**Hand-over after the customer visit: quarter-turn pneumatic valve actuator, spring return**

The customer distributes small ball and butterfly valves to water, chemical and food plants. They want an actuator that opens a valve on air and shuts it by itself when the air fails. Volume is 10,000 a year.

**Torque at 6 bar**
- Opening: at least 8 N·m at the start, 4 N·m at the end.
- Closing without air: at least 9 N·m at the start, 4.5 N·m at the end.
- Plants with weak air need a gentler closing force. Others want air both ways. Both must come from the same stock.

**Use**
- Filtered air, 8 bar in service, 10 bar at most. It must survive 10 bar on a seized valve in either version.
- −20 to +80 °C, outdoors and in wet rooms; one million strokes.
- Each end position adjustable by 5° either way; lost motion at the valve 2° at most.
- The valve's position must be readable from a distance.

**Safety**
- The shaft must stay captive under pressure even if the part that retains it is lost.
- A fitter must be able to open the unit without anything flying out.

**Room:** 175 mm long, 75 mm wide, 100 mm high, 1.1 kg.

**It must fit**
- Valve: ISO 5211 F04 (four M5 on a 42 mm circle, 30 mm centring), 11 mm square stem, straight or at 45°.
- Top: VDI/VDE 3845, 80 × 30 mm, shaft end 20 mm high.
- Solenoid valve: NAMUR pad, two G1/8 ports 24 mm apart.

**Cost:** works cost below €30.

**Maker:** a medium-sized fluid-power firm with turning, milling, gear cutting, sheet metal, welding, moulding and assembly. Its regular suppliers cover castings, forgings, profiles, springs, rubber, coatings and standard parts.

**Design reasoning**

**What the torques ask of air and springs**

Air and springs share one budget. At any angle, the air's net torque plus the springs' net torque is the full air torque less the friction of both strokes. The brief asks for 4 + 9 = 13 N·m at the open end. I allow 20 N of seal drag a piston and a tenth for teeth and guides.

The hardest load is 10 bar on a seized valve without springs. In the spring version the springs take part of that thrust.

**Two small pistons or one large one**

Two opposed pistons, each with a rack, turn a pinion between them. With a 42 mm bore each has 1,385 mm² and gives 831 N at 6 bar. On a pitch radius of 10 mm the budget is 2 × (831 − 40) × 0.010 × 0.9 = 14.2 N·m. A 40 mm bore gives 12.9 and a 9 mm radius 12.8, so both fall short.

One piston of the same total area needs a 59 mm bore. With the same walls and pad the body is then 78 mm wide, over the 75 allowed. It also pushes the shaft sideways, while two equal racks give a pure couple.

A quarter turn is 15.7 mm of stroke. At 95° the piston's outer face is 44.6 mm from the pinion axis, just inside a 91 mm body.

**Springs that can be left out**

One large coil a side cannot be weakened from stock. Four small ones a side can be removed in opposite pairs, or altogether for air both ways.

Each has 1.7 mm wire, 13.6 mm outside diameter, 12.5 active coils and a free length of 66.5 mm, at 4.04 N/mm. Fitted at 47 mm it gives 79 N, and 142 N when open. The results at 6 bar are:
- air at the start: 2 × (831 − 316 − 20) × 0.010 × 0.9 = 8.9 N·m
- air at the end: 4.4 N·m
- springs: 9.9 falling to 5.3 N·m

I rate the unit at 8.1 to 4.1 and 9.0 to 5.0 N·m.

Bare springs would hold a cap 17.5 mm off the body, and 17.5 + 15.7 = 33 mm off with a valve seized open, while its M5 × 30 screws have 22 mm of thread engaged. So each spring is held between two nylon retainers by a shouldered tie screw and nut. A loose cartridge is 50.5 mm long in a 49 mm space, and with the valve shut the cap is free of spring force after 1.5 mm.

**Teeth as cast**

The €30 aim decides here. Each piston and its rack are one die casting in A380, with the teeth left as cast. A separate cut rack would add a part, a joint and a gear operation, twice per unit. Sixteen teeth, an even number, let both pistons be the same piece from one die.

Module 1.25 at 25° gives broad rack roots and no undercut. At 10 bar each rack carries 1,385 N on about 17.6 mm of face. With all of it at one tooth's tip, bending is 6 × 1,385 × 2.8 / (17.6 × 3.36²) ≈ 117 MPa, against a yield near 160. A rib about 6 mm wide on the rack's back carries its bending.

Cast teeth scatter, so I take 0.15 mm off the pinion's teeth and 0.06 mm off the rack's. With the play behind the rack that is about 1.2° at the output shaft. The stops are set under load, so this does not shift the end positions.

**Holding the racks to the pinion**

The teeth push each rack outward with 1,385 × tan 25° = 646 N. A curved acetal pad, 9 × 25 mm, holds the rack in against the bore, and a split acetal ring guides each piston head. The thrust acts 10 mm off the piston's axis, which adds a couple. The worst case for the pad is air at 10 bar closing a valve seized open: (646 × 39.7 + 1,385 × 10) / 32.7 ≈ 1,210 N, or 5.4 MPa. Cast aluminium therefore never runs on the bore.

**A shaft that cannot leave**

The pinion is C45, turned, hobbed, broached and nickel plated. Its 22.5 mm teeth pass through the 23 mm lower seat, so it goes in from below. The 8 mm of metal under the bore holds the lower seal and guide; the 7 mm above it holds the upper seal and the end of the upper guide's seat.

Air at 10 bar pushes the pinion down with π/4 × (23² − 12.5²) × 1.0 = 293 N. A circlip takes this through a steel and an acetal washer. If the circlip is lost, an acetal key on each rack, running in a groove between the pinion's two tooth bands, catches the shaft.

The weakest section is at the top of the stem socket, where 1.5 mm remains outside the corners. Taken as a round tube, it sees about 44 MPa in shear at 2 × 1,385 × 0.010 = 27.7 N·m.

**Stops in line with the thrust**

An M5 screw through each piston meets the pinion's neck in the same groove and ends the closing stroke. The two press from opposite sides. An M6 screw through each cap meets the piston's screw and ends the opening stroke. Nuts and all-round sealing patches lock them, with O-rings under the washers.

**Body and air ways**

The body is 6063-T6 extrusion, sawn, machined and hard anodised. A die-cast body would need draft: 1° over half its length is 0.8 mm a side to bore away, which opens the casting's pores to the air. In cast iron or steel its 0.4 kg would be nearly three times as much, beyond the mass limit.

The extrusion also gives a 3.2 mm lengthwise passage. Port A leads between the pistons. Port B leads through the passage to both ends, so there are no hoses; there are no cables either. The gasket has two eyelets and the cap two notches, so one die-cast cap fits either end.

**Small pieces and bought parts**

- Guides, pads, keys and friction washer: moulded acetal.
- Spring retainers: moulded nylon.
- Indicator: moulded ABS, black core with yellow wings.
- Gaskets: moulded NBR.
- Springs: coiled, ground, peened and coated.
- Tie screws: cold headed, with rolled threads.
- Labels: die cut or blanked.
- Bought: O-rings, circlip, screws, nuts, washers and port plugs. Outside screws, nuts and washers are stainless for the wet rooms; the circlip is spring steel with a nickel finish.

**Assembly and service**

The pinion goes in from below with its guides and seals, then the washers and circlip. A fixture clocks it while both racks are pushed up, then turns it to draw them home. The piston stops are set. With the body on end, four cartridges stand in the upper piston and the cap goes on; the other end follows. Then come the cap stops, leak and torque tests, and the indicator. For service the caps come off with a hexagon key, the four screws of each let out a few turns at a time.

**Check against the brief**

- Torque: nominally above target at both ends, but not secured. At 95° the air gives 2 × (831 − 583 − 20) × 0.010 × 0.9 = 4.1 N·m against 4, and springs 2% too strong would miss; their tolerance must be settled. Friction is assumed, so to be tested.
- Gentler closing and air both ways from the same stock: met, by leaving out cartridges.
- 10 bar on a seized valve: to be tested. I estimate 152 MPa in the rack's rib against a yield of 160, a thin margin. Notches and casting tolerance must be worked out first, and the rib widened if they use it up.
- One million strokes: narrowly missed by estimate at the widest swing, otherwise to be tested. Over a 90° swing the springs are estimated at 0.97 of their fatigue limit; over the 100° that the stops allow it is about 1.01, so the spring must be redesigned for less stress. Between all coils 6.6 mm remains at 90°, and 5.8 mm at 95°, where the spring standard asks 5.5 for cycled springs. Springs and caps 3 mm shorter would leave only 2.8 mm at 95°.
- −20 to +80 °C, outdoors and in wet rooms: to be tested, above all the ABS indicator in sunlight, where ASA would last better.
- Adjustment of 5° either way: met; at −5° each rack still clears the other piston by 2 × 17.63 − 35 = 0.26 mm. The shut stop is reached only with the caps off, and the open stop must then be reset. This keeps the screws on the bore axis; whether it suits the customer is still to be asked.
- Lost motion: met with a full-size stem, missed with a small one. The gearing gives about 1.2°, and an 11 mm stem in the plated 11.06 mm socket adds 2 × 0.06 / 11 rad = 0.6°, so 1.8° against 2°. A stem at the h11 limit of 10.89 mm adds 2 × 0.17 / 11 rad = 1.8° and makes it 3.0°. The customer must say how small stems may be, or the socket must grip them. Taking 0.2 mm off the pinion's teeth would add 0.05 / 10 rad = 0.3° and miss with 2.1° even with a full-size stem; the 0.15 mm leaves the cast racks less room. Casting scatter is still to be tested, and the pinion's teeth can be settled on the first castings.
- Readable position: yellow wings; distance to be tested.
- Captive shaft: two keys back up the circlip; to be tested with the circlip removed.
- Safe opening: met with the valve shut, where spring force ends after 1.5 mm. Met also with a valve seized open, if the cap screws are let out in turn: the springs then push for 17 mm, or 18 mm at 95°, and the M5 × 30 screws hold for 30 − 8 = 22 mm. M5 × 20 screws would let go after 12. The deep lower holes end 5.1 mm from the axes of the F04 holes, which leaves 5.1 − 2.5 = 2.6 mm of wall.
- Size: met, at most 171 × 64 × 87 mm against 175 × 75 × 100, with stops backed out and plugs fitted.
- Mass: estimated 0.9 kg; to be weighed.
- Valve, top and solenoid interfaces: met, with M5 on 42 mm, 30 mm centring and an 11 mm double square; 80 × 30 mm and a 20 mm shaft end; G1/8 ports 24 mm apart.
- Cost: not costed; parts and dies must be priced at 10,000 a year against €30 before release. As-cast teeth, one piston die, one cap die and the extruded body serve it.

design.py (build123d, millimetres) builds the pieces and their assembly, and ends with product, the parts list, where each made piece names the folder of its shop programs. Its other words: bodies: what moves as one, the first standing still; joins: how the copies of a body hold; joints: a tree, each at 0 in the pose drawn; after: joints that move first; flexible: thin and springy; stops: copies that meet at the end of a range; couples: gears, screws, belts and cables; springs: their two ends; order: each copy with the way it comes from, and how far; show: about six seconds of the product at work; stands: false if it is held, hung or bolted down; mounted: what a wall, door or bench holds; part_of: the larger machine; yearly: how many are made in a year; spec: the ratings, loads, sizes and flows of such a product; drives: what moves each axis; tools: tool points with their payload. Part 1 of 2:

FILE: design.py
"""Quarter-turn pneumatic rack-and-pinion actuator, 42 mm bore, spring return."""

from math import acos, cos, pi, radians, sin, sqrt, tan

from build123d import *


# ---- Body: x along the bore, z up the pinion, the solenoid pad toward -y
BODY_LENGTH = 91
BODY_HEIGHT = 57
BODY_HALF = 27  # pinion axis to the back
FOOT_HALF = 22.3
FOOT_HEIGHT = 16
FOOT_CHAMFER = 2
FOOT_BLEND = 3
SHOULDER_CHAMFER = 4
PAD_FACE = 33.5
PAD_BOTTOM = 18
EDGE_RADIUS = 1
BORE = 42
BORE_Z = 29
BORE_LEAD = 0.5  # lead-in for the piston seal
PASSAGE = 3.2  # lengthwise air way from port B to both spring chambers
PASSAGE_RADIUS = 25.4
PASSAGE_ANGLE = 36
PASSAGE_Y = PASSAGE_RADIUS * cos(radians(PASSAGE_ANGLE))
PASSAGE_RISE = PASSAGE_RADIUS * sin(radians(PASSAGE_ANGLE))
LOWER_SEAT = 23
GUIDE_SEAT, GUIDE_SEAT_TOP = 15, 52.7
UPPER_SEAT = 12.5
SEAT_LEAD = 0.5  # lead-in for the pinion's seals
SPOT_FACE, SPOT_FACE_Z = 21, 56.5  # for the friction washer; measured from the flange like the guide's seat, so the profile's height is not in the pinion's end float
DRILL_POINT = 140
COAT_ROOM = 0.1  # socket, slot and centring are cut this much over size, and come inside H11 with their coats

# Tapped holes
M5, M5_PITCH = 5, 0.8
M6, M6_PITCH = 6, 1
TAP_LEAD = TAP_ROOM = 1.5  # pitches: the cutting lead of a form E tap, and the drilled hole under its tip
MOUNT_THREAD = 8  # full thread: all mounting holes are M5 x 8
CAP_THREAD = 23  # full thread, of which the screw takes 22: more than the springs' push on a cap with the valve seized open
MOUTH = 0.3  # chamfer of a tapped hole
CAP_SCREWS = [(side * across, rise) for across, rise in ((21.4, 22.4), (17.4, -22.5)) for side in (1, -1)]  # from the bore axis

# Valve flange ISO 5211 F04
FLANGE_CIRCLE = 42
FLANGE_HOLES = [(FLANGE_CIRCLE / 2 * cos(radians(a)), FLANGE_CIRCLE / 2 * sin(radians(a))) for a in (45, 135, 225, 315)]
CENTRING = 30 + COAT_ROOM
CENTRING_DEPTH = 2

# Accessory face VDI/VDE 3845, 80 x 30
TOP_HOLES = [(x, y) for x in (-40, 40) for y in (-15, 15)]

# Solenoid pad NAMUR 24 x 32 with two G1/8 ports (ISO 228)
PORT_Z = (PAD_BOTTOM + BODY_HEIGHT) / 2
PORT_X = 12  # port A at +x, port B at -x
PAD_ROW = 16
PAD_HOLES = [(-PORT_X, PORT_Z + PAD_ROW), (0, PORT_Z + PAD_ROW), (0, PORT_Z - PAD_ROW), (PORT_X, PORT_Z - PAD_ROW)]
PORT, PORT_PITCH, PORT_CORE = 9.728, 0.907, 8.8
PORT_THREAD = 8  # full thread for a fitting's stud
PORT_DEPTH = PORT_THREAD + (TAP_LEAD + TAP_ROOM) * PORT_PITCH
DUCT_A_ANGLE, DUCT_B_ANGLE = -25, 35  # a slanted hole from the floor of each port
DUCTS = [  # mouth, direction, diameter, depth: A runs down into the bore, B up into the lengthwise passage
    ((x, -PAD_FACE, z), (0, cos(radians(angle)), sin(radians(angle))), diameter, depth)
    for x, z, angle, diameter, depth in (
        (PORT_X, PORT_Z + 1.5, DUCT_A_ANGLE, 3, 16.5),
        (-PORT_X, BORE_Z + PASSAGE_RISE - (PAD_FACE - PASSAGE_Y) * tan(radians(DUCT_B_ANGLE)), DUCT_B_ANGLE, 2.5, 15.5))
]

# ---- End cap: z outward from its joint face, y up
CAP_HEIGHT = 27
CAP_FLANGE = 7
CAP_DRAFT = 1.5
CAP_EDGE = 0.6
CAP_HOLE = 5.5
DOME_FOOT = 41.2
DOME_DRAFT = 3
DOME_RIM = 3
DOME_BLEND = 2
DOME_WALL = 2.5
CHAMBER, CHAMBER_DEPTH, CHAMBER_DRAFT = 38, 15, 3
CAP_BOSS = 10  # round the stop screw
SEAT_DRAFT, SEAT_FUNNEL = 2, 0.8  # the spring pockets, and the lead-in that catches a cartridge at each mouth
GASKET_CIRCLE, EYELET_CIRCLE, GASKET_CORD = 45.2, 5, 1.8  # stretched on to the groove's inner wall, it stays in a cap that faces down
GROOVE_CIRCLE, GASKET_GROOVE, GASKET_DEPTH = 46, 2.3, 1.4  # 22% squeeze
NOTCH_WIDTH, NOTCH_DEPTH = 2.1, 5  # leads the air under the gasket, well inside its eyelet

# ---- Rack and pinion
MODULE = 1.25
TEETH = 16
PRESSURE_ANGLE = 25  # no undercut, and broad roots for the cast racks
BACKLASH = 0.15  # off the pinion's teeth, before their nickel; it makes room for the scatter of the cast racks and their pads
RACK_BACKLASH = 0.06  # off the rack's cast teeth; with the pad's play the plated output has 1.2 deg
ROOT_FILLET = 0.3 * MODULE
TOOTH_PITCH = pi * MODULE
TOOTH_PHASE = -90 / TEETH  # a quarter pitch: each rack's last tooth is just past the pitch point when the valve is open
PITCH_RADIUS = MODULE * TEETH / 2
TIP_RADIUS = PITCH_RADIUS + MODULE
ROOT_RADIUS = PITCH_RADIUS - 1.25 * MODULE
SWING = 90
OVERTRAVEL = 5  # each end can be set this far either way
TRAVEL = radians(PITCH_RADIUS)  # mm of piston a degree
STROKE = SWING * TRAVEL
SETTING = OVERTRAVEL * TRAVEL

# ---- Pinion: z as in the body; both ends are standard faces
PINION_BOTTOM = 0.5
JOURNAL = 22.5
LOWER_SEAL_GROOVE = (20.5, 2.9, 2)  # diameter, start, width
LOWER_GUIDE_GROOVE = (20.6, 5.6, 2.3)
NECK = 16
TEETH_LOW, TEETH_HIGH = 19.5, 43.5
HOB = 46
RELIEF = HOB / 2 + 0.05  # radius of the hollow under the teeth, in which the hob runs out clear of the journal
RELIEF_FLOOR = ROOT_RADIUS + HOB / 2 - RELIEF
JOURNAL_TOP = TEETH_LOW - sqrt(RELIEF**2 - (RELIEF + RELIEF_FLOOR - JOURNAL / 2) ** 2)
KEY_GROOVE = M5 + 1  # takes the keys and the tips of the pistons' stop screws
BANDS = ((TEETH_LOW, BORE_Z - KEY_GROOVE / 2), (BORE_Z + KEY_GROOVE / 2, TEETH_HIGH))
COLLAR, COLLAR_TOP = 14.5, 49
COLLAR_LEAD = 0.3
SHOULDER_RADIUS = 0.4  # the turning tool leaves it above the collar; the upper guide is chamfered to clear it
PLATING = 0.05  # the nickel adds nearly this to a diameter
SHAFT = 12 - PLATING
UPPER_SEAL_GROOVE = (10, 53.6, 2)
SHAFT_TOP = BODY_HEIGHT + 20  # shaft end VDI/VDE 3845: 12 across, flats 8, slot 4 x 4, M6 x 12
FLATS = 8 - PLATING
FLATS_LENGTH = 15
SLOT, SLOT_DEPTH = 4 + COAT_ROOM, 4
SHAFT_THREAD = 12
SOCKET = 11 + COAT_ROOM  # double square ISO 5211 / DIN 3337, 11 H11
SOCKET_TOP = 13  # above the valve flange
SOCKET_MOUTH, MOUTH_ANGLE = 17.5, 120  # countersink that leads the stem in
SOCKET_PILOT = 11.5
PILOT_TOP = 14.5
CHAMFER = 0.5

# ---- Guides and washers
GUIDE_PLAY = 0.25  # on the diameter; anodising and nickel take 0.09 of it
GUIDE_END_PLAY = 0.25
PAD_PLAY = 0.15  # on the diameter; the rack can back off from the pinion by half of it
SPLIT = 1.5
UPPER_GUIDE_ROOM = (SHAFT, COLLAR_TOP, GUIDE_SEAT_TOP - COLLAR_TOP)  # between the pinion's shoulder and the body
FRICTION_WASHER = (12.3, 20, 1.5)  # bore, outside, thickness
THRUST_WASHER = (12.1, 18, 1)  # DIN 988 12 x 18 x 1
CIRCLIP_Z = SPOT_FACE_Z + FRICTION_WASHER[2] + THRUST_WASHER[2]
CIRCLIP_GROOVE = (11.5 - PLATING, CIRCLIP_Z, 1.1 + PLATING)  # DIN 471 12 x 1; the plated pinion floats 0.3 endwise

# ---- Piston: z outward from the inner face of its head, y up, the rack toward -x
PISTON_X = 18.5  # inner face, valve shut
HEAD = 41.5
HEAD_LENGTH = 9.5
HEAD_FLOOR = 2.5
RIM, RIM_BORE, RIM_DRAFT = 2, 35.6, 7  # the rim stands toward the pinion and carries the seal clear of the spring pockets
PISTON_SEAL_GROOVE = (38.7, -0.8, 2.6)
PISTON_GUIDE_GROOVE = (39.6, 3.3, 2.7)
RACK_LENGTH = 35
RACK_HALF = 14.5
RACK_DRAFT = 1
RACK_BACK = 19.5  # radius
RACK_NOSE = (17.2, 2.2)  # radius and length of the end that enters the other piston's rim
RACK_FACE = PITCH_RADIUS - MODULE
RACK_ROOT = PITCH_RADIUS + 1.25 * MODULE
RACK_GAPS = [-PISTON_X + TOOTH_PHASE * TRAVEL + k * TOOTH_PITCH for k in range(-4, 3)]
RACK_LOW = TEETH_LOW - BORE_Z - 0.5  # the teeth end here, above the pinion's lower journal
GUSSET = (12, 8, 3)  # reach, height, thickness
RACK_PLAIN = 10  # length without teeth
BACK_EDGE = 10  # the pockets behind the rack reach this far to each side of its rib
ROOT_POCKET, BACK_POCKET, LUG_POCKET = (-6.2, 5.4, 11, 5.5), (-17, 12, 15, 6), (-28, 6, 15, 6)  # middle, length, floor, and the rib that takes the rack's bending
POCKET_DRAFT = 3
CAST_CORNER = 0.6
STOP_BOSS = (9.5, 12.5, 6)  # tip, root, height
NUT_POCKET = 14
PEG, PEG_GRIP, PEG_LEAD = 3, 0.1, 0.4  # drilled holes in the rack, and how much thicker the pegs of key and pad are
PEG_HOLES = (LUG_POCKET[0], -20)
KEY = (19, 5.6)  # length and width; it runs to the rack's end, so the pinion's neck covers it over the whole stroke
KEY_Z = KEY[0] / 2 - RACK_LENGTH
KEY_FACE = NECK / 2 + 0.4
KEY_DRAFT = 1
KEY_PEG, SHOE_PEG = 4.2, 3.2  # lengths
PEG_DEPTHS = (BORE / 2 - RACK_ROOT, KEY_PEG + 0.3)  # the hole that key and pad share goes through; the other is blind and leaves the rib's back whole
POCKET_PLAY = 0.15  # a side, round the pad's lugs
SHOE = (9, 25)  # length and height of the pad behind the rack; it is short, so that it leaves port A's duct open
SHOE_LUG = 16  # how near its lugs come to the bore axis
SHOE_WALL = 1

# ---- Spring cartridges, four a side
SPRING_CIRCLE = 22.9
SPRING_SPOTS = [(SPRING_CIRCLE / 2 * cos(radians(a)), SPRING_CIRCLE / 2 * sin(radians(a))) for a in (45, 135, 225, 315)]
SPRING_POCKET = 14
CORE_CIRCLE = 30.6  # lightening pockets between the springs
CORE_POCKET = 3.5
# 4.04 N/mm: 79 N shut, 142 N open; 590 to 1065 MPa, 0.97 of the Goodman line for lasting life of peened wire.
# The ends are closed and ground: solid at 24.7, which leaves 6.6 between the coils at 90 deg and 5.8 at 95
SPRING_OUTER, SPRING_WIRE, SPRING_COILS, SPRING_FREE = 13.6, 1.7, 12.5, 66.5
RETAINER, RETAINER_FLANGE, RETAINER_LIP = 13.2, 1, 1.2
RETAINER_TUBE = 9.7
RETAINER_DRAFT = 0.6
SLEEVE_LENGTH, SLEEVE_BORE = 22.2, 7.3
SEAT_LENGTH, SEAT_HEXAGON = 6.5, 5.7
M3, M3_PITCH = 3, 0.5
TIE_HEAD, TIE_SOCKET = (6.5, 2), (2.5, 1.7)  # across and high; across flats and deep
TIE_SHANK, TIE_THREAD = (4, 24.2), 4.8  # the nut is tightened on the shank's shoulder, which makes every loose cartridge 50.5 long
TIE_NECK = (2.4, 0.7)  # thread relief at the shoulder
TIE_HOLE = 4.2
SPRING_START = PISTON_X + HEAD_FLOOR
SPRING_END = BODY_LENGTH / 2 + CAP_HEIGHT - DOME_WALL
SPRING_FITTED = SPRING_END - SPRING_START - 2 * RETAINER_FLANGE
TIE_SHOULDER = SPRING_END - SEAT_LENGTH + RETAINER_LIP

# ---- Stops: the piston's screw meets the pinion's neck, the cap's screw meets the piston's. Each is locked by its nut and a nylon patch.
PISTON_STOP_LENGTH = 25
CAP_STOP_LENGTH = 35
PISTON_STOP_END = NECK / 2 + PISTON_STOP_LENGTH
CAP_STOP_END = PISTON_STOP_END + STROKE + CAP_STOP_LENGTH
SMALL_CORD = 1.5
# The patch goes all round and shuts the thread's groove, which passes under the O-ring. It lies in the tapped hole at every setting
PISTON_PATCH, CAP_PATCH = (5, 11), (13, 20)  # start and end, from the screw's tip
# Both glands squeeze their O-ring by a fifth against the thread and are 81% full, so that the washers seat on metal
PISTON_GLAND = (7.4, 1.9)  # counterbore: diameter and depth
CAP_GLAND = 2.1  # 45 deg chamfer

# ---- Position indicator: z up from its skirt, the wings along y
INDICATOR_Z = 61
CORE_OVAL, WING_OVAL = (14.8, 24), (13.8, 25.3)  # half axes at the skirt
OVAL_DRAFT = 2.5
CORE_HEIGHT, WING_HEIGHT = 24.2, 24.5
CORE_RIM, WING_RIM = 2, 2.4
JOINT_Y = 12.4  # where wing and core meet
JOINT_DRAFT = 1
JOINT_PLAY = 0.25
SEAM = 0.6
SHELL = 1.8
RECESS, RECESS_FLOOR = 14, 20.4
DOVETAIL = (12, 10)  # width at its inner end and at the joint
DOVETAIL_Y, DOVETAIL_FLOOR = 7.6, 14  # depth
LEDGE = (7, 4.4, 1.4)  # width, inner end and thickness of the lip under the washer
HUB_Z = 1.5
HUB_PLAY = 0.25  # over the shaft and its flats
BOLT_HOLE = 6.4
POINTER = 0.7  # the line across the core
BOLT_DIMPLE = (7, 0.3)

# ---- Port plugs, labels
PLUG_HEAD = (14.3, 3)
PLUG_RECESS = 10.4
PLUG_WALL = 1.2
PLUG_FLOOR, PLUG_CROSS = 0.6, 2.2  # heights of the recess's floor and of the cross in it
PLUG_SHANK, PLUG_BORE = 5.5, 6.5  # G1/8, screwed in by hand for shipping and taken out before the air is piped
PLUG_FLUTES = 8
PLUG_TURN = 20
LABEL = (20, 0.2)
LABEL_X = -32
NAMEPLATE = (50, 14, 0.3)  # on the back
NAMEPLATE_CORNER = 1.5
NAMEPLATE_Z = 44

ON_FLOOR = (Align.CENTER, Align.CENTER, Align.MIN)
HANGING = (Align.CENTER, Align.CENTER, Align.MAX)


def slope(angle):
    return tan(radians(angle))


def turned(*points):
    """A solid of revolution about z from (radius, z) points."""
    with BuildPart() as part:
        with BuildSketch(Plane.XZ):
            Polygon(*points, align=None)
        revolve(axis=Axis.Z)
    return part.part


def groove(outside, size):
    """The points of a groove (diameter, start, width) in a turned outline that runs upward."""
    floor, start, width = size
    return [(outside / 2, start), (floor / 2, start), (floor / 2, start + width), (outside / 2, start + width)]


def ring(bore, outside, height):
    return turned((bore / 2, 0), (outside / 2, 0), (outside / 2, height), (bore / 2, height))


def tapping(thread, pitch):
    """How deep the tap and the drill go for this much full thread."""
    return thread + TAP_LEAD * pitch, thread + (TAP_LEAD + TAP_ROOM) * pitch


def tapped_hole(major, pitch, thread, core=None, point=DRILL_POINT):
    """A blind tapped hole with a chamfered mouth, which runs down from z = 0."""
    (tap, drill), r = tapping(thread, pitch), (core or major - pitch) / 2
    tip = r / slope(point / 2) if point < 180 else 0
    return turned((0, 0), (major / 2 + MOUTH, 0), (major / 2, -MOUTH), (major / 2, -tap), (r, -tap), (r, -drill), (0, -drill - tip))


def pocket(floor, depth, draft=POCKET_DRAFT, corner=CAST_CORNER):
    """A drafted round pocket with its floor on z = 0."""
    with BuildPart() as hollow:
        Cone(floor / 2, floor / 2 + depth * slope(draft), depth, align=ON_FLOOR)
        if corner:
            fillet(hollow.edges().sort_by(Axis.Z)[0], corner)
    return hollow.part


def flange_outline():
    """The outline that body and caps share, about the bore axis."""
    top, foot, bottom = BODY_HEIGHT - BORE_Z, FOOT_HEIGHT - BORE_Z, -BORE_Z
    with BuildSketch() as outline:
        with BuildLine():
            for side in (1, -1):
                Polyline((0, bottom), (side * (FOOT_HALF - FOOT_CHAMFER), bottom), (side * FOOT_HALF, bottom + FOOT_CHAMFER), (side * FOOT_HALF, foot))
                TangentArc((side * BODY_HALF, 0), (side * FOOT_HALF, foot), tangent=(0, -1))
                Polyline((side * BODY_HALF, 0), (side * BODY_HALF, top - SHOULDER_CHAMFER), (side * (BODY_HALF - SHOULDER_CHAMFER), top), (0, top))
        make_face()
        fillet([v for v in outline.vertices() if abs(v.X) > 1 and (v.Y > 1 or v.Y < foot - 1)], EDGE_RADIUS)
        fillet(outline.vertices().filter_by_position(Axis.Y, foot - 0.1, foot + 0.1), FOOT_BLEND)
    return outline.sketch


def body_outline():
    """The extruded section, in y and z: the flange's outline with the solenoid pad."""
    flange = flange_outline()
    with BuildSketch() as outline:
        with Locations((0, BORE_Z)):
            add(flange)
        with Locations((0, PAD_BOTTOM)):
            Rectangle(PAD_FACE, BODY_HEIGHT - PAD_BOTTOM, align=(Align.MAX, Align.MIN))
        fillet([v for v in outline.vertices() if v.X < -BODY_HALF], EDGE_RADIUS)
    return outline.sketch


def make_body():
    section = body_outline()
    mount = tapped_hole(M5, M5_PITCH, MOUNT_THREAD)
    cap_hole = tapped_hole(M5, M5_PITCH, CAP_THREAD)
    port = tapped_hole(PORT, PORT_PITCH, PORT_THREAD, PORT_CORE, 180)
    end, lead = BODY_LENGTH / 2, BORE_LEAD / slope(30)
    bore = turned((0, -end), (BORE / 2 + BORE_LEAD, -end), (BORE / 2, lead - end), (BORE / 2, end - lead), (BORE / 2 + BORE_LEAD, end), (0, end))
    seats = turned(
        (0, 0), (CENTRING / 2, 0), (CENTRING / 2, CENTRING_DEPTH),
        (LOWER_SEAT / 2 + SEAT_LEAD, CENTRING_DEPTH), (LOWER_SEAT / 2, CENTRING_DEPTH + SEAT_LEAD), (LOWER_SEAT / 2, BORE_Z),
        (GUIDE_SEAT / 2, BORE_Z), (GUIDE_SEAT / 2, GUIDE_SEAT_TOP),
        (UPPER_SEAT / 2 + SEAT_LEAD, GUIDE_SEAT_TOP), (UPPER_SEAT / 2, GUIDE_SEAT_TOP + SEAT_LEAD),
        (UPPER_SEAT / 2, SPOT_FACE_Z), (SPOT_FACE / 2, SPOT_FACE_Z), (SPOT_FACE / 2, BODY_HEIGHT), (0, BODY_HEIGHT))
    ducts = [(Plane(origin=mouth, z_dir=way), turned((0, 0), (d / 2, 0), (d / 2, depth), (0, depth + d / 2 / slope(59)))) for mouth, way, d, depth in DUCTS]
    with BuildPart() as body:
        with BuildSketch(Plane.YZ):
            add(section)
            with Locations((-PASSAGE_Y, BORE_Z + PASSAGE_RISE)):
                Circle(PASSAGE / 2, mode=Mode.SUBTRACT)
        extrude(amount=end, both=True)
        with Locations(Plane.YZ.shift_origin((0, 0, BORE_Z))):
            add(bore, mode=Mode.SUBTRACT)
        add(seats, mode=Mode.SUBTRACT)
        with Locations(*[Location((side * end, y, BORE_Z + rise), (0, side * 90, 0)) for side in (1, -1) for y, rise in CAP_SCREWS]):
            add(cap_hole, mode=Mode.SUBTRACT)
        with Locations(*[Location((x, y, BODY_HEIGHT)) for x, y in TOP_HOLES],
                       *[Location((x, y, 0), (180, 0, 0)) for x, y in FLANGE_HOLES],
                       *[Location((x, -PAD_FACE, z), (90, 0, 0)) for x, z in PAD_HOLES]):
            add(mount, mode=Mode.SUBTRACT)
        with Locations(*[Location((x, -PAD_FACE, PORT_Z), (90, 0, 0)) for x in (PORT_X, -PORT_X)]):
            add(port, mode=Mode.SUBTRACT)
        for place, duct in ducts:
            with Locations(place):
                add(duct, mode=Mode.SUBTRACT)
    return body.part


def cap_skin(stock=0):
    """Flange and dome, with stock on the joint face."""
    outline = flange_outline()
    dome_end = DOME_FOOT / 2 - (CAP_HEIGHT - CAP_FLANGE) * slope(DOME_DRAFT)
    with BuildPart() as cap:
        extrude(outline, amount=CAP_FLANGE, dir=(0, 0, 1))
        draft(cap.faces().filter_by(Plane.XY, reverse=True), Plane.XY, CAP_DRAFT)
        fillet(cap.faces().sort_by(Axis.Z)[-1].edges(), CAP_EDGE)
        with Locations((0, 0, CAP_FLANGE)):
            Cone(DOME_FOOT / 2, dome_end, CAP_HEIGHT - CAP_FLANGE, align=ON_FLOOR)
        fillet(cap.edges().sort_by(Axis.Z)[-1], DOME_RIM)
        fillet([e for e in cap.edges().filter_by(GeomType.CIRCLE) if abs(e.radius - DOME_FOOT / 2) < 0.01], DOME_BLEND)
        if stock:
            extrude(outline, amount=stock, dir=(0, 0, -1))
    return cap.part


def cap_casting(stock=0):
    """The cap as it leaves the die: chamber, spring pockets and the gasket's groove."""
    skin, floor = cap_skin(stock), CAP_HEIGHT - DOME_WALL
    chamber = turned((0, -stock), (CHAMBER / 2 + stock * slope(CHAMBER_DRAFT), -stock), (CHAMBER / 2 - CHAMBER_DEPTH * slope(CHAMBER_DRAFT), CHAMBER_DEPTH), (0, CHAMBER_DEPTH))
    spring_pocket, core_pocket = pocket(SPRING_POCKET, floor + stock, SEAT_DRAFT), pocket(CORE_POCKET, floor - CHAMBER_DEPTH)
    mouth = SPRING_POCKET / 2 + (floor - CHAMBER_DEPTH) * slope(SEAT_DRAFT)
    boss, wall = CAP_BOSS / 2, CHAMBER / 2 - CHAMBER_DEPTH * slope(CHAMBER_DRAFT) - CAST_CORNER
    funnel_zone = turned((boss, CHAMBER_DEPTH), (wall, CHAMBER_DEPTH), (wall - 2, floor), (boss + 2, floor))
    with BuildPart() as funnels:
        with Locations(*[(x, y, CHAMBER_DEPTH) for x, y in SPRING_SPOTS]):
            Cone(mouth + SEAT_FUNNEL, mouth - SEAT_FUNNEL, 2 * SEAT_FUNNEL / slope(30), align=ON_FLOOR)
        add(funnel_zone, mode=Mode.INTERSECT)
    with BuildPart() as cap:
        add(skin)
        add(chamber, mode=Mode.SUBTRACT)
        with Locations(*[Location((x, y, floor), (180, 0, 0)) for x, y in SPRING_SPOTS]):
            add(spring_pocket, mode=Mode.SUBTRACT)
        add(funnels.part, mode=Mode.SUBTRACT)
        with Locations(Location((0, 0, floor), (180, 0, 0))), PolarLocations(CORE_CIRCLE / 2, 4):
            add(core_pocket, mode=Mode.SUBTRACT)
        with BuildSketch(Plane.XY.offset(GASKET_DEPTH)):
            Circle((GROOVE_CIRCLE + GASKET_GROOVE) / 2)
            Circle((GROOVE_CIRCLE - GASKET_GROOVE) / 2, mode=Mode.SUBTRACT)
            with Locations((PASSAGE_Y, PASSAGE_RISE), (-PASSAGE_Y, PASSAGE_RISE)):
                Circle((EYELET_CIRCLE + GASKET_GROOVE) / 2)
        extrude(amount=-GASKET_DEPTH - stock, mode=Mode.SUBTRACT)
        for side in (1, -1):  # two notches, so that one cap fits either end
            with BuildSketch(Plane.XY.offset(NOTCH_DEPTH)):
                reach = (CHAMBER / 2 - PASSAGE) / PASSAGE_RADIUS
                with BuildLine():
                    Line((side * PASSAGE_Y, PASSAGE_RISE), (side * PASSAGE_Y * reach, PASSAGE_RISE * reach))
                    offset(amount=NOTCH_WIDTH / 2)
                make_face()
            extrude(amount=NOTCH_DEPTH + stock, dir=(0, 0, -1), taper=-POCKET_DRAFT, mode=Mode.SUBTRACT)
    return cap.part


def make_end_cap():
    casting = cap_casting()
    with BuildPart() as cap:
        add(casting)
        with Locations(*[(x, y, CAP_FLANGE) for x, y in CAP_SCREWS]):
            Hole(CAP_HOLE / 2)
        with Locations((0, 0, CAP_HEIGHT)):
            CounterSinkHole(M6 / 2, M6 / 2 + CAP_GLAND, counter_sink_angle=90)
    return cap.part


def make_cap_gasket():
    with BuildPart() as gasket:
        Torus(GASKET_CIRCLE / 2, GASKET_CORD / 2)
        with Locations((PASSAGE_Y, PASSAGE_RISE), (-PASSAGE_Y, PASSAGE_RISE)):
            Torus(EYELET_CIRCLE / 2, GASKET_CORD / 2 - 0.02)
    return gasket.part


def back_floors(middle, length, floor, rib, grow=0):
    """The floors of one column of pockets behind the rack, facing -x."""
    with BuildSketch(Plane.ZY.offset(floor)) as floors:
        with Locations((middle, 0)), GridLocations(0, BACK_EDGE + rib / 2, 1, 2):
            RectangleRounded(length + 2 * grow, BACK_EDGE - rib / 2 + 2 * grow, 1.5 + grow)
    return floors.sketch


def back_pockets(column):
    floors = back_floors(*column)
    with BuildPart() as pockets:
        extrude(floors, amount=BORE / 2 - column[2], dir=(-1, 0, 0), taper=-POCKET_DRAFT)
        fillet(pockets.edges().group_by(Axis.X)[-1], CAST_CORNER)
    return pockets.part


def tooth_gap():
    """The gap between two rack teeth, with rounded roots."""
    half = (TOOTH_PITCH / 2 + RACK_BACKLASH) / 2
    at_root, at_face = half - 1.25 * MODULE * slope(PRESSURE_ANGLE), half + MODULE * slope(PRESSURE_ANGLE)
    with BuildSketch() as gap:
        Polygon((-RACK_ROOT, -at_root), (-RACK_FACE, -at_face), (-RACK_FACE, at_face), (-RACK_ROOT, at_root), align=None)
        fillet(gap.vertices().group_by(Axis.X)[0], ROOT_FILLET)
    return gap.sketch


def rack_back():
    """The round that bounds the rack from behind, stepped down at its nose."""
    nose, length = RACK_NOSE
    root, shoulder = nose + length * slope(RIM_DRAFT), length - RACK_LENGTH
    with BuildPart() as back:
        with BuildSketch(Plane.XZ) as outline:
            Polygon((0, 0), (RACK_BACK, 0), (RACK_BACK, shoulder + (RACK_BACK - root) * slope(RIM_DRAFT)), (root, shoulder), (nose, -RACK_LENGTH), (0, -RACK_LENGTH), align=None)
            fillet(outline.vertices().sort_by_distance((root, shoulder, 0))[0], CAST_CORNER)
        revolve(axis=Axis.Z)
    return back.part


def piston_casting(stock=0):
    """The piston as it leaves the die: teeth and pockets to shape, stock round the head."""
    tip_half = RACK_HALF - RACK_LENGTH * slope(RACK_DRAFT)
    reach, height, thickness = GUSSET
    gap, depth = tooth_gap(), HEAD_LENGTH - HEAD_FLOOR
    spring_pocket, core_pocket, nut_pocket = (pocket(size, depth) for size in (SPRING_POCKET, CORE_POCKET, NUT_POCKET))
    lightening = [back_pockets(column) for column in (ROOT_POCKET, BACK_POCKET, LUG_POCKET)]
    back = rack_back()
    outside = HEAD / 2 + stock
    head = turned((0, 0), (RIM_BORE / 2, 0), (RIM_BORE / 2 + RIM * slope(RIM_DRAFT), -RIM),
                  (outside + bool(stock) * (HEAD_LENGTH + RIM) * slope(CAP_DRAFT), -RIM), (outside, HEAD_LENGTH), (0, HEAD_LENGTH))
    with BuildPart() as piston:
        # Rack with its two gussets
        with Locations((-RACK_FACE, 0, 0)):
            Box(BORE, BORE, RACK_LENGTH, align=(Align.MAX, Align.CENTER, Align.MAX))
        add(back, mode=Mode.INTERSECT)
        with BuildSketch(Plane.XZ):
            Polygon((-RACK_FACE, 0), (-RACK_FACE, -height), (reach - RACK_FACE, 0), align=None)
        extrude(amount=RACK_HALF, both=True)
        with BuildSketch(Plane.YZ.offset(-RACK_FACE)):
            inner, lean = RACK_HALF - thickness, height * slope(POCKET_DRAFT)
            Polygon((-inner, 0), (-inner - lean, -height), (inner + lean, -height), (inner, 0), align=None)
        extrude(amount=reach, mode=Mode.SUBTRACT)
        with BuildSketch(Plane.XZ):
            Polygon((-RACK_FACE, 0), (-RACK_FACE, -RACK_PLAIN), (RACK_PLAIN * slope(POCKET_DRAFT) - RACK_FACE, 0), align=None)
        extrude(amount=RACK_HALF, both=True)
        with BuildSketch(Plane.YZ):
            Polygon((-RACK_HALF, 0), (-tip_half, -RACK_LENGTH), (tip_half, -RACK_LENGTH), (RACK_HALF, 0), align=None)
        extrude(amount=BORE, both=True, mode=Mode.INTERSECT)
        # Teeth in two bands, with the key's channel between them and a rebate under them
        with BuildSketch(Plane.XZ):
            with Locations(*[(0, z) for z in RACK_GAPS]):
                add(gap)
        extrude(amount=RACK_HALF, both=True, mode=Mode.SUBTRACT)
        with BuildSketch(Plane.XY.offset(RACK_GAPS[-1])):
            lean = (RACK_ROOT - RACK_FACE) * slope(2 * POCKET_DRAFT)
            for low, high in ((-KEY_GROOVE / 2, KEY_GROOVE / 2), (-BORE / 2, RACK_LOW)):
                Polygon((-RACK_ROOT, low), (-RACK_FACE, low - lean), (-RACK_FACE, high + lean), (-RACK_ROOT, high), align=None)
        extrude(amount=-RACK_LENGTH, mode=Mode.SUBTRACT)
        add(lightening, mode=Mode.SUBTRACT)
        # Head with its rim, the stop screw's boss and the spring pockets
        add(head)
        Cone(STOP_BOSS[0] / 2, STOP_BOSS[1] / 2, STOP_BOSS[2], align=HANGING)
        inner_face = piston.faces().filter_by(Plane.XY).filter_by_position(Axis.Z, -0.01, 0.01).sort_by(SortBy.AREA)[-1]
        fillet(inner_face.edges(), CAST_CORNER)
        with Locations((0, 0, HEAD_FLOOR)):
            add(nut_pocket, mode=Mode.SUBTRACT)
            with Locations(*SPRING_SPOTS):
                add(spring_pocket, mode=Mode.SUBTRACT)
            with PolarLocations(CORE_CIRCLE / 2, 4):
                add(core_pocket, mode=Mode.SUBTRACT)
    return piston.part


def make_piston():
    casting = piston_casting()
    r, c = HEAD / 2, CHAMFER
    turning = turned((r + 1, -RIM), (r + 1, HEAD_LENGTH), (r - c, HEAD_LENGTH), (r, HEAD_LENGTH - c),
                     *groove(HEAD, PISTON_GUIDE_GROOVE)[::-1], *groove(HEAD, PISTON_SEAL_GROOVE)[::-1], (r, c - RIM), (r - c, -RIM))
    peg_holes = [turned((0, 0), (PEG / 2, 0), (PEG / 2, -depth), (0, -depth - PEG / 2 / slope(59))) for depth in PEG_DEPTHS]
    with BuildPart() as piston:
        add(casting)
        with Locations((0, 0, HEAD_FLOOR)):
            CounterBoreHole(M5 / 2, PISTON_GLAND[0] / 2, PISTON_GLAND[1], HEAD_FLOOR + STOP_BOSS[2])
        for z, hole in zip(PEG_HOLES, peg_holes):
            with Locations(Location((-RACK_ROOT, 0, z), (0, 90, 0))):
                add(hole, mode=Mode.SUBTRACT)
        add(turning, mode=Mode.SUBTRACT)
    return piston.part


def peg(length):
    """A peg with a lead-in, standing on z = 0."""
    r = (PEG + PEG_GRIP) / 2
    return turned((0, 0), (r, 0), (r, length - 2 * PEG_LEAD), (r - PEG_LEAD, length), (0, length))


def make_piston_pad():
    middle, length, floor, rib = LUG_POCKET
    grow = (SHOE_LUG - floor) * slope(POCKET_DRAFT) - POCKET_PLAY
    lugs, hollows = (back_floors(middle, length, SHOE_LUG, rib, grow - wall) for wall in (0, SHOE_WALL))
    pin = peg(SHOE_PEG + 0.5)
    with BuildPart() as pad:
        # Two frame-shaped lugs that lie in the pockets behind the rack and take the drag
        extrude(lugs, amount=BORE / 2 - SHOE_LUG, dir=(-1, 0, 0), taper=-POCKET_DRAFT)
        extrude(hollows, amount=BORE / 2 - SHOE_LUG, dir=(-1, 0, 0), taper=POCKET_DRAFT, mode=Mode.SUBTRACT)
        Cylinder(RACK_BACK, 2 * RACK_LENGTH, mode=Mode.INTERSECT)
        with BuildSketch(Plane.XY.offset(middle)):
            Circle((BORE - PAD_PLAY) / 2)
            Circle(RACK_BACK, mode=Mode.SUBTRACT)
            Rectangle(BORE, SHOE[1], align=(Align.MAX, Align.CENTER), mode=Mode.INTERSECT)
        extrude(amount=SHOE[0] / 2, both=True)
        # The peg between them holds the pad on while the piston goes into the bore
        with Locations(Location((-RACK_BACK - 0.5, 0, middle), (0, 90, 0))):
            add(pin)
    return pad.part


def make_key():
    """z points from its back toward the pinion, and x toward the rack's end."""
    pin = peg(KEY_PEG)
    with BuildPart() as key:
        with BuildSketch():
            SlotOverall(*KEY)
        extrude(amount=RACK_ROOT - KEY_FACE, taper=KEY_DRAFT)
        fillet(key.edges().group_by(Axis.Z)[-1], PEG_LEAD)
        with Locations(*[Location((KEY_Z - z, 0, 0), (180, 0, 0)) for z in PEG_HOLES]):
            add(pin)
    return key.part


def split_ring(size, seat):
    """A split guide ring that lies in a groove (diameter, start, width) and runs in a seat."""
    band = ring(size[0], seat - GUIDE_PLAY, size[2] - GUIDE_END_PLAY)
    with BuildPart() as guide:
        add(band)
        Box(SPLIT, seat, 2 * size[2], align=(Align.CENTER, Align.MIN, Align.CENTER), mode=Mode.SUBTRACT)
    return guide.part


def make_piston_guide():
    return split_ring(PISTON_GUIDE_GROOVE, BORE)


def make_lower_guide():
    return split_ring(LOWER_GUIDE_GROOVE, LOWER_SEAT)


def make_upper_guide():
    band, r = split_ring(UPPER_GUIDE_ROOM, GUIDE_SEAT), SHAFT / 2
    with BuildPart() as guide:
        add(band)
        Cone(r + SHOULDER_RADIUS, r, SHOULDER_RADIUS, align=ON_FLOOR, mode=Mode.SUBTRACT)
    return guide.part


def make_friction_washer():
    return ring(*FRICTION_WASHER)


def gear_outline():
    """The pinion's involute teeth."""
    base = PITCH_RADIUS * cos(radians(PRESSURE_ANGLE))
    involute = lambda r: tan(acos(base / r)) - acos(base / r)
    half = (TOOTH_PITCH / 2 - BACKLASH) / 2 / PITCH_RADIUS + involute(PITCH_RADIUS)
    radii = [base + (TIP_RADIUS - base) * (k / 5) ** 2 for k in range(6)]
    flank = lambda side: [(r * cos(half - involute(r)), side * r * sin(half - involute(r))) for r in radii]
    with BuildSketch() as tooth:
        with BuildLine():
            Line((0, 0), flank(-1)[0])
            Spline(flank(-1))
            ThreePointArc(flank(-1)[-1], (TIP_RADIUS, 0), flank(1)[-1])
            Spline(flank(1)[::-1])
            Line(flank(1)[0], (0, 0))
        make_face()
    with BuildSketch() as gear:
        Circle(ROOT_RADIUS)
        with PolarLocations(0, TEETH, start_angle=TOOTH_PHASE):
            add(tooth.sketch)
    return gear.sketch


def socket_outline():
    """The corners of the double square."""
    radii = (SOCKET / sqrt(2), SOCKET / 2 / cos(pi / 8))
    return [(radii[k % 2] * cos(k * pi / 8), radii[k % 2] * sin(k * pi / 8)) for k in range(16)]


def make_pinion():
    r, c = JOURNAL / 2, CHAMFER
    gear = gear_outline()
    pilot = turned((0, PINION_BOTTOM), (SOCKET_MOUTH / 2, PINION_BOTTOM), (SOCKET_PILOT / 2, PINION_BOTTOM + (SOCKET_MOUTH - SOCKET_PILOT) / 2 / slope(MOUTH_ANGLE / 2)),
                   (SOCKET_PILOT / 2, PILOT_TOP), (0, PILOT_TOP + SOCKET_PILOT / 2 / slope(DRILL_POINT / 2)))
    thread = tapped_hole(M6, M6_PITCH, SHAFT_THREAD)
    with BuildPart() as pinion:
        with BuildSketch(Plane.XZ):
            with BuildLine():
                Polyline((0, SHAFT_TOP), (0, PINION_BOTTOM), (r - c, PINION_BOTTOM), (r, PINION_BOTTOM + c),
                         *groove(JOURNAL, LOWER_SEAL_GROOVE), *groove(JOURNAL, LOWER_GUIDE_GROOVE), (r, JOURNAL_TOP))
                TangentArc((RELIEF_FLOOR, TEETH_LOW), (r, JOURNAL_TOP), tangent=(0, -1))
                Polyline((RELIEF_FLOOR, TEETH_LOW), (NECK / 2, TEETH_LOW), (NECK / 2, TEETH_HIGH), (COLLAR / 2, TEETH_HIGH),
                         (COLLAR / 2, COLLAR_TOP - COLLAR_LEAD), (COLLAR / 2 - COLLAR_LEAD, COLLAR_TOP), (SHAFT / 2, COLLAR_TOP),
                         *groove(SHAFT, UPPER_SEAL_GROOVE), *groove(SHAFT, CIRCLIP_GROOVE), (SHAFT / 2, SHAFT_TOP - c), (SHAFT / 2 - c, SHAFT_TOP), (0, SHAFT_TOP))
            make_face()
        revolve(axis=Axis.Z)
        for low, high in BANDS:
            with BuildSketch(Plane.XY.offset(low)):
                add(gear)
            extrude(amount=high - low)
        with BuildSketch(Plane.XY.offset(PINION_BOTTOM)):
            Polygon(*socket_outline(), align=None)
        extrude(amount=SOCKET_TOP - PINION_BOTTOM, mode=Mode.SUBTRACT)
        add(pilot, mode=Mode.SUBTRACT)
        with Locations((0, 0, SHAFT_TOP)):
            add(thread, mode=Mode.SUBTRACT)
            Box(SLOT, SHAFT, SLOT_DEPTH, align=HANGING, mode=Mode.SUBTRACT)
            with GridLocations(FLATS + SHAFT, 0, 2, 1):
                Box(SHAFT, SHAFT, FLATS_LENGTH, align=HANGING, mode=Mode.SUBTRACT)
    return pinion.part


def make_spring():
    return ring(SPRING_OUTER - 2 * SPRING_WIRE, SPRING_OUTER, SPRING_FITTED)


def retainer(length):
    """The outside of a spring retainer, from its flange up."""
    tube = RETAINER_TUBE / 2
    return [(RETAINER / 2, 0), (RETAINER / 2, RETAINER_FLANGE), (tube, RETAINER_FLANGE), (tube - length * slope(RETAINER_DRAFT), length), (TIE_HOLE / 2, length)]


def make_spring_sleeve():
    depth = SLEEVE_LENGTH - RETAINER_LIP
    return turned((SLEEVE_BORE / 2, 0), *retainer(SLEEVE_LENGTH), (TIE_HOLE / 2, depth), (SLEEVE_BORE / 2 - depth * slope(RETAINER_DRAFT), depth))


def make_spring_seat():
    blank, depth = turned((TIE_HOLE / 2, 0), *retainer(SEAT_LENGTH)), SEAT_LENGTH - RETAINER_LIP
    with BuildPart() as seat:
        add(blank)
        with BuildSketch(Plane.XY.offset(depth)):
            RegularPolygon(SEAT_HEXAGON / 2, 6, major_radius=False)  # keeps the M3 nut from turning
        extrude(amount=-depth, taper=-RETAINER_DRAFT, mode=Mode.SUBTRACT)
    return seat.part


def tie_outline(thread):
    """The tie screw from its shoulder at z = 0 up to the middle of its head, after the points of its threaded end."""
    r, length, head, top = TIE_SHANK[0] / 2, TIE_SHANK[1], TIE_HEAD[0] / 2, TIE_SHANK[1] + TIE_HEAD[1]
    return [(0, -TIE_THREAD), *thread, (r, 0), (r, length), (head, length), (head, top - 0.3), (head - 0.3, top), (0, top)]


def make_tie_screw():
    neck, width = TIE_NECK[0] / 2, TIE_NECK[1]
    blank = turned(*tie_outline([(M3 / 2, -TIE_THREAD), (M3 / 2, -width), (neck, -width), (neck, 0)]))
    with BuildPart() as screw:
        add(blank)
        with BuildSketch(Plane.XY.offset(TIE_SHANK[1] + TIE_HEAD[1])):
            RegularPolygon(TIE_SOCKET[0] / 2, 6, major_radius=False)
        extrude(amount=-TIE_SOCKET[1], mode=Mode.SUBTRACT)
    return screw.part


def oval(size, height, rim=0, inset=0):
    """The indicator's drafted oval, or with an inset the room inside it: a round cap, drawn out along y."""
    across, along, top = size[0] - inset, size[1] - inset, height - inset
    with BuildPart() as solid:
        Cone(across, across - top * slope(OVAL_DRAFT), top, align=ON_FLOOR, rotation=(0, 0, -90))
        if rim:
            fillet(solid.faces().sort_by(Axis.Z)[-1].edges(), rim)
        scale(by=(1, along / across, 1), about=(0, 0, 0))
    return solid.part


def beyond_joint(shift=0, lean=JOINT_DRAFT):
    """All that lies on the wing's side of the leaning joint face, moved out by shift."""
    top, far = 2 * WING_HEIGHT, 2 * WING_OVAL[1]
    with BuildPart() as side:
        with BuildSketch(Plane.YZ):
            Polygon((JOINT_Y + shift + slope(lean), -1), (far, -1), (far, top), (JOINT_Y + shift - top * slope(lean), top), align=None)
        extrude(amount=far, both=True)
    return side.part


def dovetail(play=0):
    """The wing's tongue with its lip, or with play the notch for it in the core."""
    inner, outer, start, lip = DOVETAIL[0] / 2 + play, DOVETAIL[1] / 2 + play, DOVETAIL_Y - play, LEDGE[0] / 2 + play
    with BuildPart() as tongue:
        with BuildSketch(Plane.XY.offset(DOVETAIL_FLOOR)):
            Polygon((-inner, start), (inner, start), (outer, JOINT_Y), (-outer, JOINT_Y), align=None)
        extrude(amount=WING_HEIGHT - DOVETAIL_FLOOR, taper=-JOINT_DRAFT)
        with BuildSketch(Plane.XY.offset(RECESS_FLOOR - LEDGE[2])):
            Polygon((-lip, LEDGE[1] - play), (lip, LEDGE[1] - play), (inner - 0.5, start), (0.5 - inner, start), align=None)
        extrude(amount=WING_HEIGHT - RECESS_FLOOR + LEDGE[2], taper=-JOINT_DRAFT)
    return tongue.part


def screw_recess():
    with BuildPart() as recess:
        with Locations((0, 0, RECESS_FLOOR)):
            Cone(RECESS / 2, RECESS / 2 + 5 * slope(POCKET_DRAFT), 5, align=ON_FLOOR)
    return recess.part


def core_hollow():
    """What the mould's core leaves open inside the indicator: two lobes, and the socket for the shaft."""
    room, wing_side = oval(CORE_OVAL, CORE_HEIGHT, inset=SHELL), beyond_joint(-SHELL)
    seat = SHAFT_TOP - INDICATOR_Z
    spine = DOVETAIL[0] / 2 + SHELL
    with BuildPart() as hollow:
        add(room)
        with PolarLocations(0, 2):
            add(wing_side, mode=Mode.SUBTRACT)
        with BuildSketch(Plane.XY.offset(HUB_Z)):
            RectangleRounded(FLATS + 2 * SHELL, SHAFT + 2 * SHELL, 3)
        extrude(amount=CORE_HEIGHT, taper=-JOINT_DRAFT, mode=Mode.SUBTRACT)
        with BuildSketch(Plane.XY.offset(DOVETAIL_FLOOR - SHELL)):
            with GridLocations(0, 2 * (DOVETAIL_Y - SHELL + JOINT_Y / 2), 1, 2):
                Rectangle(2 * spine, JOINT_Y)
        extrude(amount=CORE_HEIGHT, taper=-JOINT_DRAFT, mode=Mode.SUBTRACT)
        with Locations((0, 0, RECESS_FLOOR - SHELL)):
            Cone(RECESS / 2 + SHELL, RECESS / 2 + SHELL + 5 * slope(POCKET_DRAFT), 5, align=ON_FLOOR, mode=Mode.SUBTRACT)
        with BuildSketch(Plane.XY.offset(seat)):
            Circle((SHAFT + HUB_PLAY) / 2)
            Rectangle(FLATS + HUB_PLAY, 2 * SHAFT, mode=Mode.INTERSECT)
        extrude(amount=-seat, taper=-RETAINER_DRAFT)
        with BuildSketch(Plane.XY.offset(HUB_Z + 1.5)):  # lead-in
            Circle((SHAFT + HUB_PLAY) / 2)
            Rectangle(FLATS + HUB_PLAY, 2 * SHAFT, mode=Mode.INTERSECT)
        extrude(amount=-1.5, taper=-20)
    return hollow.part


def core_outside():
    """The indicator's core as the mould's cavity forms it."""
    outside, wing_side, tongue, recess = oval(CORE_OVAL, CORE_HEIGHT, CORE_RIM), beyond_joint(), dovetail(JOINT_PLAY / 2), screw_recess()
    with BuildPart() as core:
        add(outside)
        with PolarLocations(0, 2):
            add(wing_side, mode=Mode.SUBTRACT)
        fillet([e for f in core.faces().sort_by(Axis.Y)[:: len(core.faces()) - 1] for e in f.edges() if e.center().Z > 1], SEAM)
        # The pointer line, up each side and over the top
        flank = CORE_OVAL[0] - POINTER / 2
        for side in (1, -1):
            with BuildSketch(Plane.XY.offset(-1)):
                Polygon(*[(side * (flank + dx), dy) for dx, dy in ((0, 0), (POINTER, -POINTER), (POINTER, POINTER))], align=None)
            extrude(amount=CORE_HEIGHT + 2, dir=(-side * slope(OVAL_DRAFT), 0, 1), mode=Mode.SUBTRACT)
        with BuildSketch(Plane.YZ):
            Polygon((0, CORE_HEIGHT - POINTER / 2), (POINTER, CORE_HEIGHT + POINTER / 2), (-POINTER, CORE_HEIGHT + POINTER / 2), align=None)
        extrude(amount=CORE_OVAL[0], both=True, mode=Mode.SUBTRACT)
        with PolarLocations(0, 2):
            add(tongue, mode=Mode.SUBTRACT)
        add(recess, mode=Mode.SUBTRACT)
        with Locations((0, 0, SHAFT_TOP - INDICATOR_Z)):
            Cone(BOLT_HOLE / 2, BOLT_HOLE / 2 + 0.1, RECESS_FLOOR + INDICATOR_Z - SHAFT_TOP, align=ON_FLOOR, mode=Mode.SUBTRACT)
    return core.part


def hollowed(outside, hollow):
    with BuildPart() as shell:
        add(outside)
        add(hollow, mode=Mode.SUBTRACT)
    return shell.part


def make_indicator_core():
    return hollowed(core_outside(), core_hollow())


def wing_hollow():
    """What the mould's core leaves open inside a wing and its tongue."""
    room, wing_side = oval(WING_OVAL, WING_HEIGHT, WING_RIM - SHELL, SHELL), beyond_joint(SHELL - 0.3, -JOINT_DRAFT)
    with BuildPart() as hollow:
        add(room)
        add(wing_side, mode=Mode.INTERSECT)
        with BuildSketch(Plane.XY.offset(WING_HEIGHT - SHELL)):
            with Locations((0, (DOVETAIL_Y + JOINT_Y + 1) / 2)):
                RectangleRounded(DOVETAIL[1] - 2 * SHELL + 0.4, JOINT_Y - DOVETAIL_Y - 2.4, 0.8)
        extrude(amount=DOVETAIL_FLOOR + SHELL - WING_HEIGHT, taper=-JOINT_DRAFT)
    return hollow.part


def wing_outside():
    outside, wing_side, tongue, recess = oval(WING_OVAL, WING_HEIGHT, WING_RIM), beyond_joint(JOINT_PLAY), dovetail(), screw_recess()
    with BuildPart() as wing:
        add(outside)
        add(wing_side, mode=Mode.INTERSECT)
        add(tongue)
        add(recess, mode=Mode.SUBTRACT)
    return wing.part


def make_indicator_wing():
    return hollowed(wing_outside(), wing_hollow())


def make_label():
    with BuildPart() as label:
        Cylinder(LABEL[0] / 2, LABEL[1], align=ON_FLOOR)
    return label.part


def make_nameplate():
    with BuildPart() as plate:
        with BuildSketch():
            RectangleRounded(*NAMEPLATE[:2], NAMEPLATE_CORNER)
        extrude(amount=NAMEPLATE[2])
    return plate.part


# ---- Bought parts
def socket_screw(d, length, head, key):
    """ISO 4762."""
    blank = turned((0, -length), (0.38 * d, -length), (d / 2, 0.12 * d - length), (d / 2, 0), (head / 2, 0), (head / 2, 0.9 * d), (head / 2 - 0.08 * d, d), (0, d))
    with BuildPart() as screw:
        add(blank)
        with BuildSketch(Plane.XY.offset(d)):
            RegularPolygon(key / 2, 6, major_radius=False)
        extrude(amount=-0.55 * d, mode=Mode.SUBTRACT)
    return screw.part


def set_screw(d, length, key):
    """ISO 4026."""
    blank = turned((0, -length), (d / 2 - 0.6, -length), (d / 2, 0.6 - length), (d / 2, -0.4), (d / 2 - 0.4, 0), (0, 0))
    with BuildPart() as screw:
        add(blank)
        with BuildSketch():
            RegularPolygon(key / 2, 6, major_radius=False)
        extrude(amount=-0.6 * d, mode=Mode.SUBTRACT)
    return screw.part


def hexagon(flats, height):
    r, edge = flats / 2, flats * 0.06
    crown = turned((0, 0), (r, 0), (1.16 * r, edge), (1.16 * r, height - edge), (r, height), (0, height))
    with BuildPart() as head:
        with BuildSketch():
            RegularPolygon(r + 0.001, 6, major_radius=False)
        extrude(amount=height)
        add(crown, mode=Mode.INTERSECT)
    return head.part


def nut(d, flats, height, collar=0):
    """ISO 4032, or with a collar ISO 10511."""
    head = hexagon(flats, height)
    with BuildPart() as part:
        add(head)
        if collar:
            with Locations((0, 0, height)):
                Cone(0.47 * flats, 0.4 * flats, collar, align=ON_FLOOR)
        Hole(d / 2)
    return part.part

def hex_bolt(d, length, flats, height):
    """ISO 4017, with an indented head."""
    head, shank = hexagon(flats, height), turned((0, -length), (d / 2 - 0.6, -length), (d / 2, 0.6 - length), (d / 2, 0), (0, 0))
    with BuildPart() as bolt:
        add([head, shank])
        with Locations((0, 0, height)):
            Cone(BOLT_DIMPLE[0] / 2 - BOLT_DIMPLE[1], BOLT_DIMPLE[0] / 2, BOLT_DIMPLE[1], align=HANGING, mode=Mode.SUBTRACT)
    return bolt.part


def o_ring(bore, cord):
    with BuildPart() as seal:
        Torus((bore + cord) / 2, cord / 2)
    return seal.part


def port_plug():
    """Threaded shipping plug G1/8: a fluted head with a cross to turn it by."""
    head, height = PLUG_HEAD
    r, shank, lean = head / 2, PORT / 2, height * slope(POCKET_DRAFT)
    web = PLUG_FLOOR - PLUG_WALL
    blank = turned(
        (0, web), (PLUG_BORE / 2, web), (PLUG_BORE / 2, -PLUG_SHANK), (shank - CHAMFER, -PLUG_SHANK), (shank, CHAMFER - PLUG_SHANK), (shank, 0), (r, 0),
        (r - lean, height), (PLUG_RECESS / 2, height), (PLUG_RECESS / 2 - lean, PLUG_FLOOR), (0, PLUG_FLOOR))
    with BuildPart() as plug:
        add(blank)
        fillet(plug.edges().filter_by(GeomType.CIRCLE).group_by(Axis.Z)[-1], 0.6)
        with BuildSketch(Plane.XY.offset(PLUG_FLOOR)):
            with PolarLocations(0, 2, angular_range=180):
                Rectangle(PLUG_RECESS + 1, PLUG_WALL + 0.2)
        extrude(amount=PLUG_CROSS - PLUG_FLOOR, taper=POCKET_DRAFT)
        with Locations((0, 0, 0.6)), PolarLocations(r + 0.7, PLUG_FLUTES):
            Cone(0.9, 0.9 + lean, height, align=ON_FLOOR, mode=Mode.SUBTRACT)
    return plug.part


def circlip():
    """DIN 471 12 x 1, as it sits in its groove."""
    r = CIRCLIP_GROOVE[0] / 2
    with BuildPart() as clip:
        with BuildSketch():
            with Locations((0, 0.4)):
                Circle(r + 1.7)
            with Locations((0, -r - 1.4)):
                RectangleRounded(7.6, 3.8, 1.2)
            Circle(r, mode=Mode.SUBTRACT)
            Rectangle(1, 4 * r, align=(Align.CENTER, Align.MAX), mode=Mode.SUBTRACT)
            with Locations((2.1, -r - 1.6), (-2.1, -r - 1.6)):
                Circle(0.85, mode=Mode.SUBTRACT)
        extrude(amount=1)
    return clip.part


# ---- Places
CAP_X = BODY_LENGTH / 2
M5_WASHER = (5.3, 9, 1)  # ISO 7092
CAP_STOP_WASHER = BOLT_WASHER = (6.4, 12, 1.6)  # ISO 7089
SIDES = (Rot(0, 0, 0), Rot(0, 0, 180))  # right, left
INWARD = Rot(180, 0, 0)


def on_bore(x, across=0, rise=0):
    """A place on each side of the pinion, x out along the bore, with z pointing outward."""
    return [side * Plane(origin=(x, across, BORE_Z + rise), x_dir=(0, 1, 0), z_dir=(1, 0, 0)).location for side in SIDES]


def around_bore(x, spots):
    return [on_bore(x, *spot)[side] for side in (0, 1) for spot in spots]


def middle(size):
    return size[1] + size[2] / 2


if __name__ == "__main__":
    cap, gasket, piston, pad, key, piston_guide = make_end_cap(), make_cap_gasket(), make_piston(), make_piston_pad(), make_key(), make_piston_guide()
    spring, sleeve, seat, wing, plug = make_spring(), make_spring_sleeve(), make_spring_seat(), make_indicator_wing(), port_plug()
    cap_screw, cap_washer = socket_screw(M5, 30, 8.5, 4), ring(*M5_WASHER)
    tie_screw, tie_nut = make_tie_screw(), nut(M3, 5.5, 2.4, 1.6)
    cap_stop = set_screw(M6, CAP_STOP_LENGTH, 3), o_ring(M6, SMALL_CORD), ring(*CAP_STOP_WASHER), nut(M6, 10, 5.2)
    piston_stop = set_screw(M5, PISTON_STOP_LENGTH, 2.5), o_ring(M5, SMALL_CORD), ring(*M5_WASHER), nut(M5, 8, 4.7)
    piston_seal = o_ring(38, 2)
    dome, nut_floor, bolt_z = CAP_X + CAP_HEIGHT, PISTON_X + HEAD_FLOOR, INDICATOR_Z + RECESS_FLOOR
    assembly = Compound(children=[
        Location((0, 0, 0)) * make_body(),  # Body-1
        Location((0, 0, 0)) * make_pinion(),  # Pinion-1
        Location((0, 0, middle(LOWER_SEAL_GROOVE))) * o_ring(20, SMALL_CORD),  # Lower seal-1
        Location((0, 0, LOWER_GUIDE_GROOVE[1] + GUIDE_END_PLAY / 2)) * make_lower_guide(),  # Lower guide-1
        Location((0, 0, COLLAR_TOP)) * make_upper_guide(),  # Upper guide-1
        Location((0, 0, middle(UPPER_SEAL_GROOVE))) * o_ring(10, SMALL_CORD),  # Upper seal-1
        Location((0, 0, SPOT_FACE_Z)) * make_friction_washer(),  # Friction washer-1
        Location((0, 0, SPOT_FACE_Z + FRICTION_WASHER[2])) * ring(*THRUST_WASHER),  # Thrust washer-1
        Location((0, 0, CIRCLIP_Z)) * circlip(),  # Circlip-1
        *[place * piston for place in on_bore(PISTON_X)],  # Piston
        *[place * piston_seal for place in on_bore(PISTON_X + middle(PISTON_SEAL_GROOVE))],  # Piston seal
        *[place * piston_guide for place in on_bore(PISTON_X + PISTON_GUIDE_GROOVE[1] + GUIDE_END_PLAY / 2)],  # Piston guide
        *[place * pad for place in on_bore(PISTON_X)],  # Piston pad
        *[place * Rot(0, 90, 0) * key for place in on_bore(PISTON_X + KEY_Z, -RACK_ROOT)],  # Key
        *[place * piston_stop[0] for place in on_bore(PISTON_STOP_END)],  # Piston stop screw
        *[place * piston_stop[1] for place in on_bore(nut_floor - PISTON_GLAND[1] / 2)],  # Piston stop seal
        *[place * piston_stop[2] for place in on_bore(nut_floor)],  # Piston stop washer
        *[place * piston_stop[3] for place in on_bore(nut_floor + M5_WASHER[2])],  # Piston stop nut
        *[place * sleeve for place in around_bore(SPRING_START, SPRING_SPOTS)],  # Spring sleeve
        *[place * spring for place in around_bore(SPRING_START + RETAINER_FLANGE, SPRING_SPOTS)],  # Spring
        *[place * INWARD * seat for place in around_bore(SPRING_END, SPRING_SPOTS)],  # Spring seat
        *[place * INWARD * tie_screw for place in around_bore(TIE_SHOULDER, SPRING_SPOTS)],  # Tie screw
        *[place * tie_nut for place in around_bore(TIE_SHOULDER, SPRING_SPOTS)],  # Tie nut
        *[place * cap for place in on_bore(CAP_X)],  # End cap
        *[place * gasket for place in on_bore(CAP_X + GASKET_DEPTH / 2)],  # Cap gasket
        *[place * cap_washer for place in around_bore(CAP_X + CAP_FLANGE, CAP_SCREWS)],  # Cap washer
        *[place * cap_screw for place in around_bore(CAP_X + CAP_FLANGE + M5_WASHER[2], CAP_SCREWS)],  # Cap screw
        *[place * cap_stop[0] for place in on_bore(CAP_STOP_END)],  # Cap stop screw
        *[place * cap_stop[1] for place in on_bore(dome - CAP_GLAND * (1 - sqrt(0.5)))],  # Cap stop seal
        *[place * cap_stop[2] for place in on_bore(dome)],  # Cap stop washer
        *[place * cap_stop[3] for place in on_bore(dome + CAP_STOP_WASHER[2])],  # Cap stop nut
        Location((0, 0, INDICATOR_Z)) * make_indicator_core(),  # Indicator core-1
        *[side * Location((0, 0, INDICATOR_Z)) * wing for side in SIDES],  # Indicator wing
        Location((0, 0, bolt_z)) * ring(*BOLT_WASHER),  # Indicator washer-1
        Location((0, 0, bolt_z + BOLT_WASHER[2])) * hex_bolt(M6, 16, 10, 4),  # Indicator bolt-1
        *[Location((x, -PAD_FACE, PORT_Z), (90, 0, PLUG_TURN)) * plug for x in (PORT_X, -PORT_X)],  # Port plug
        Location((LABEL_X, 0, BODY_HEIGHT)) * make_label(),  # Label-1
        Location((0, BODY_HALF, NAMEPLATE_Z), (-90, 0, 0)) * make_nameplate(),  # Nameplate-1
    ])


def copies(name, count=2, first=1):
    return [f"{name}-{n}" for n in range(first, first + count)]


def made(folder, material, finish, **more):
    return {"folder": folder, "material": material, "finish": finish, **more}


def stainless(name):
    return {"bought": name, "material": "stainless steel 304", "finish": "stainless steel"}


def stop_screw(d, length, start, end):
    return stainless(f"ISO4026 M{d}x{length} with all-round sealing and locking patch DIN 267-28, {start} to {end} from its tip")


def nitrile(size):
    return {"bought": f"ORING {size}", "material": "rubber NBR", "finish": "black rubber"}
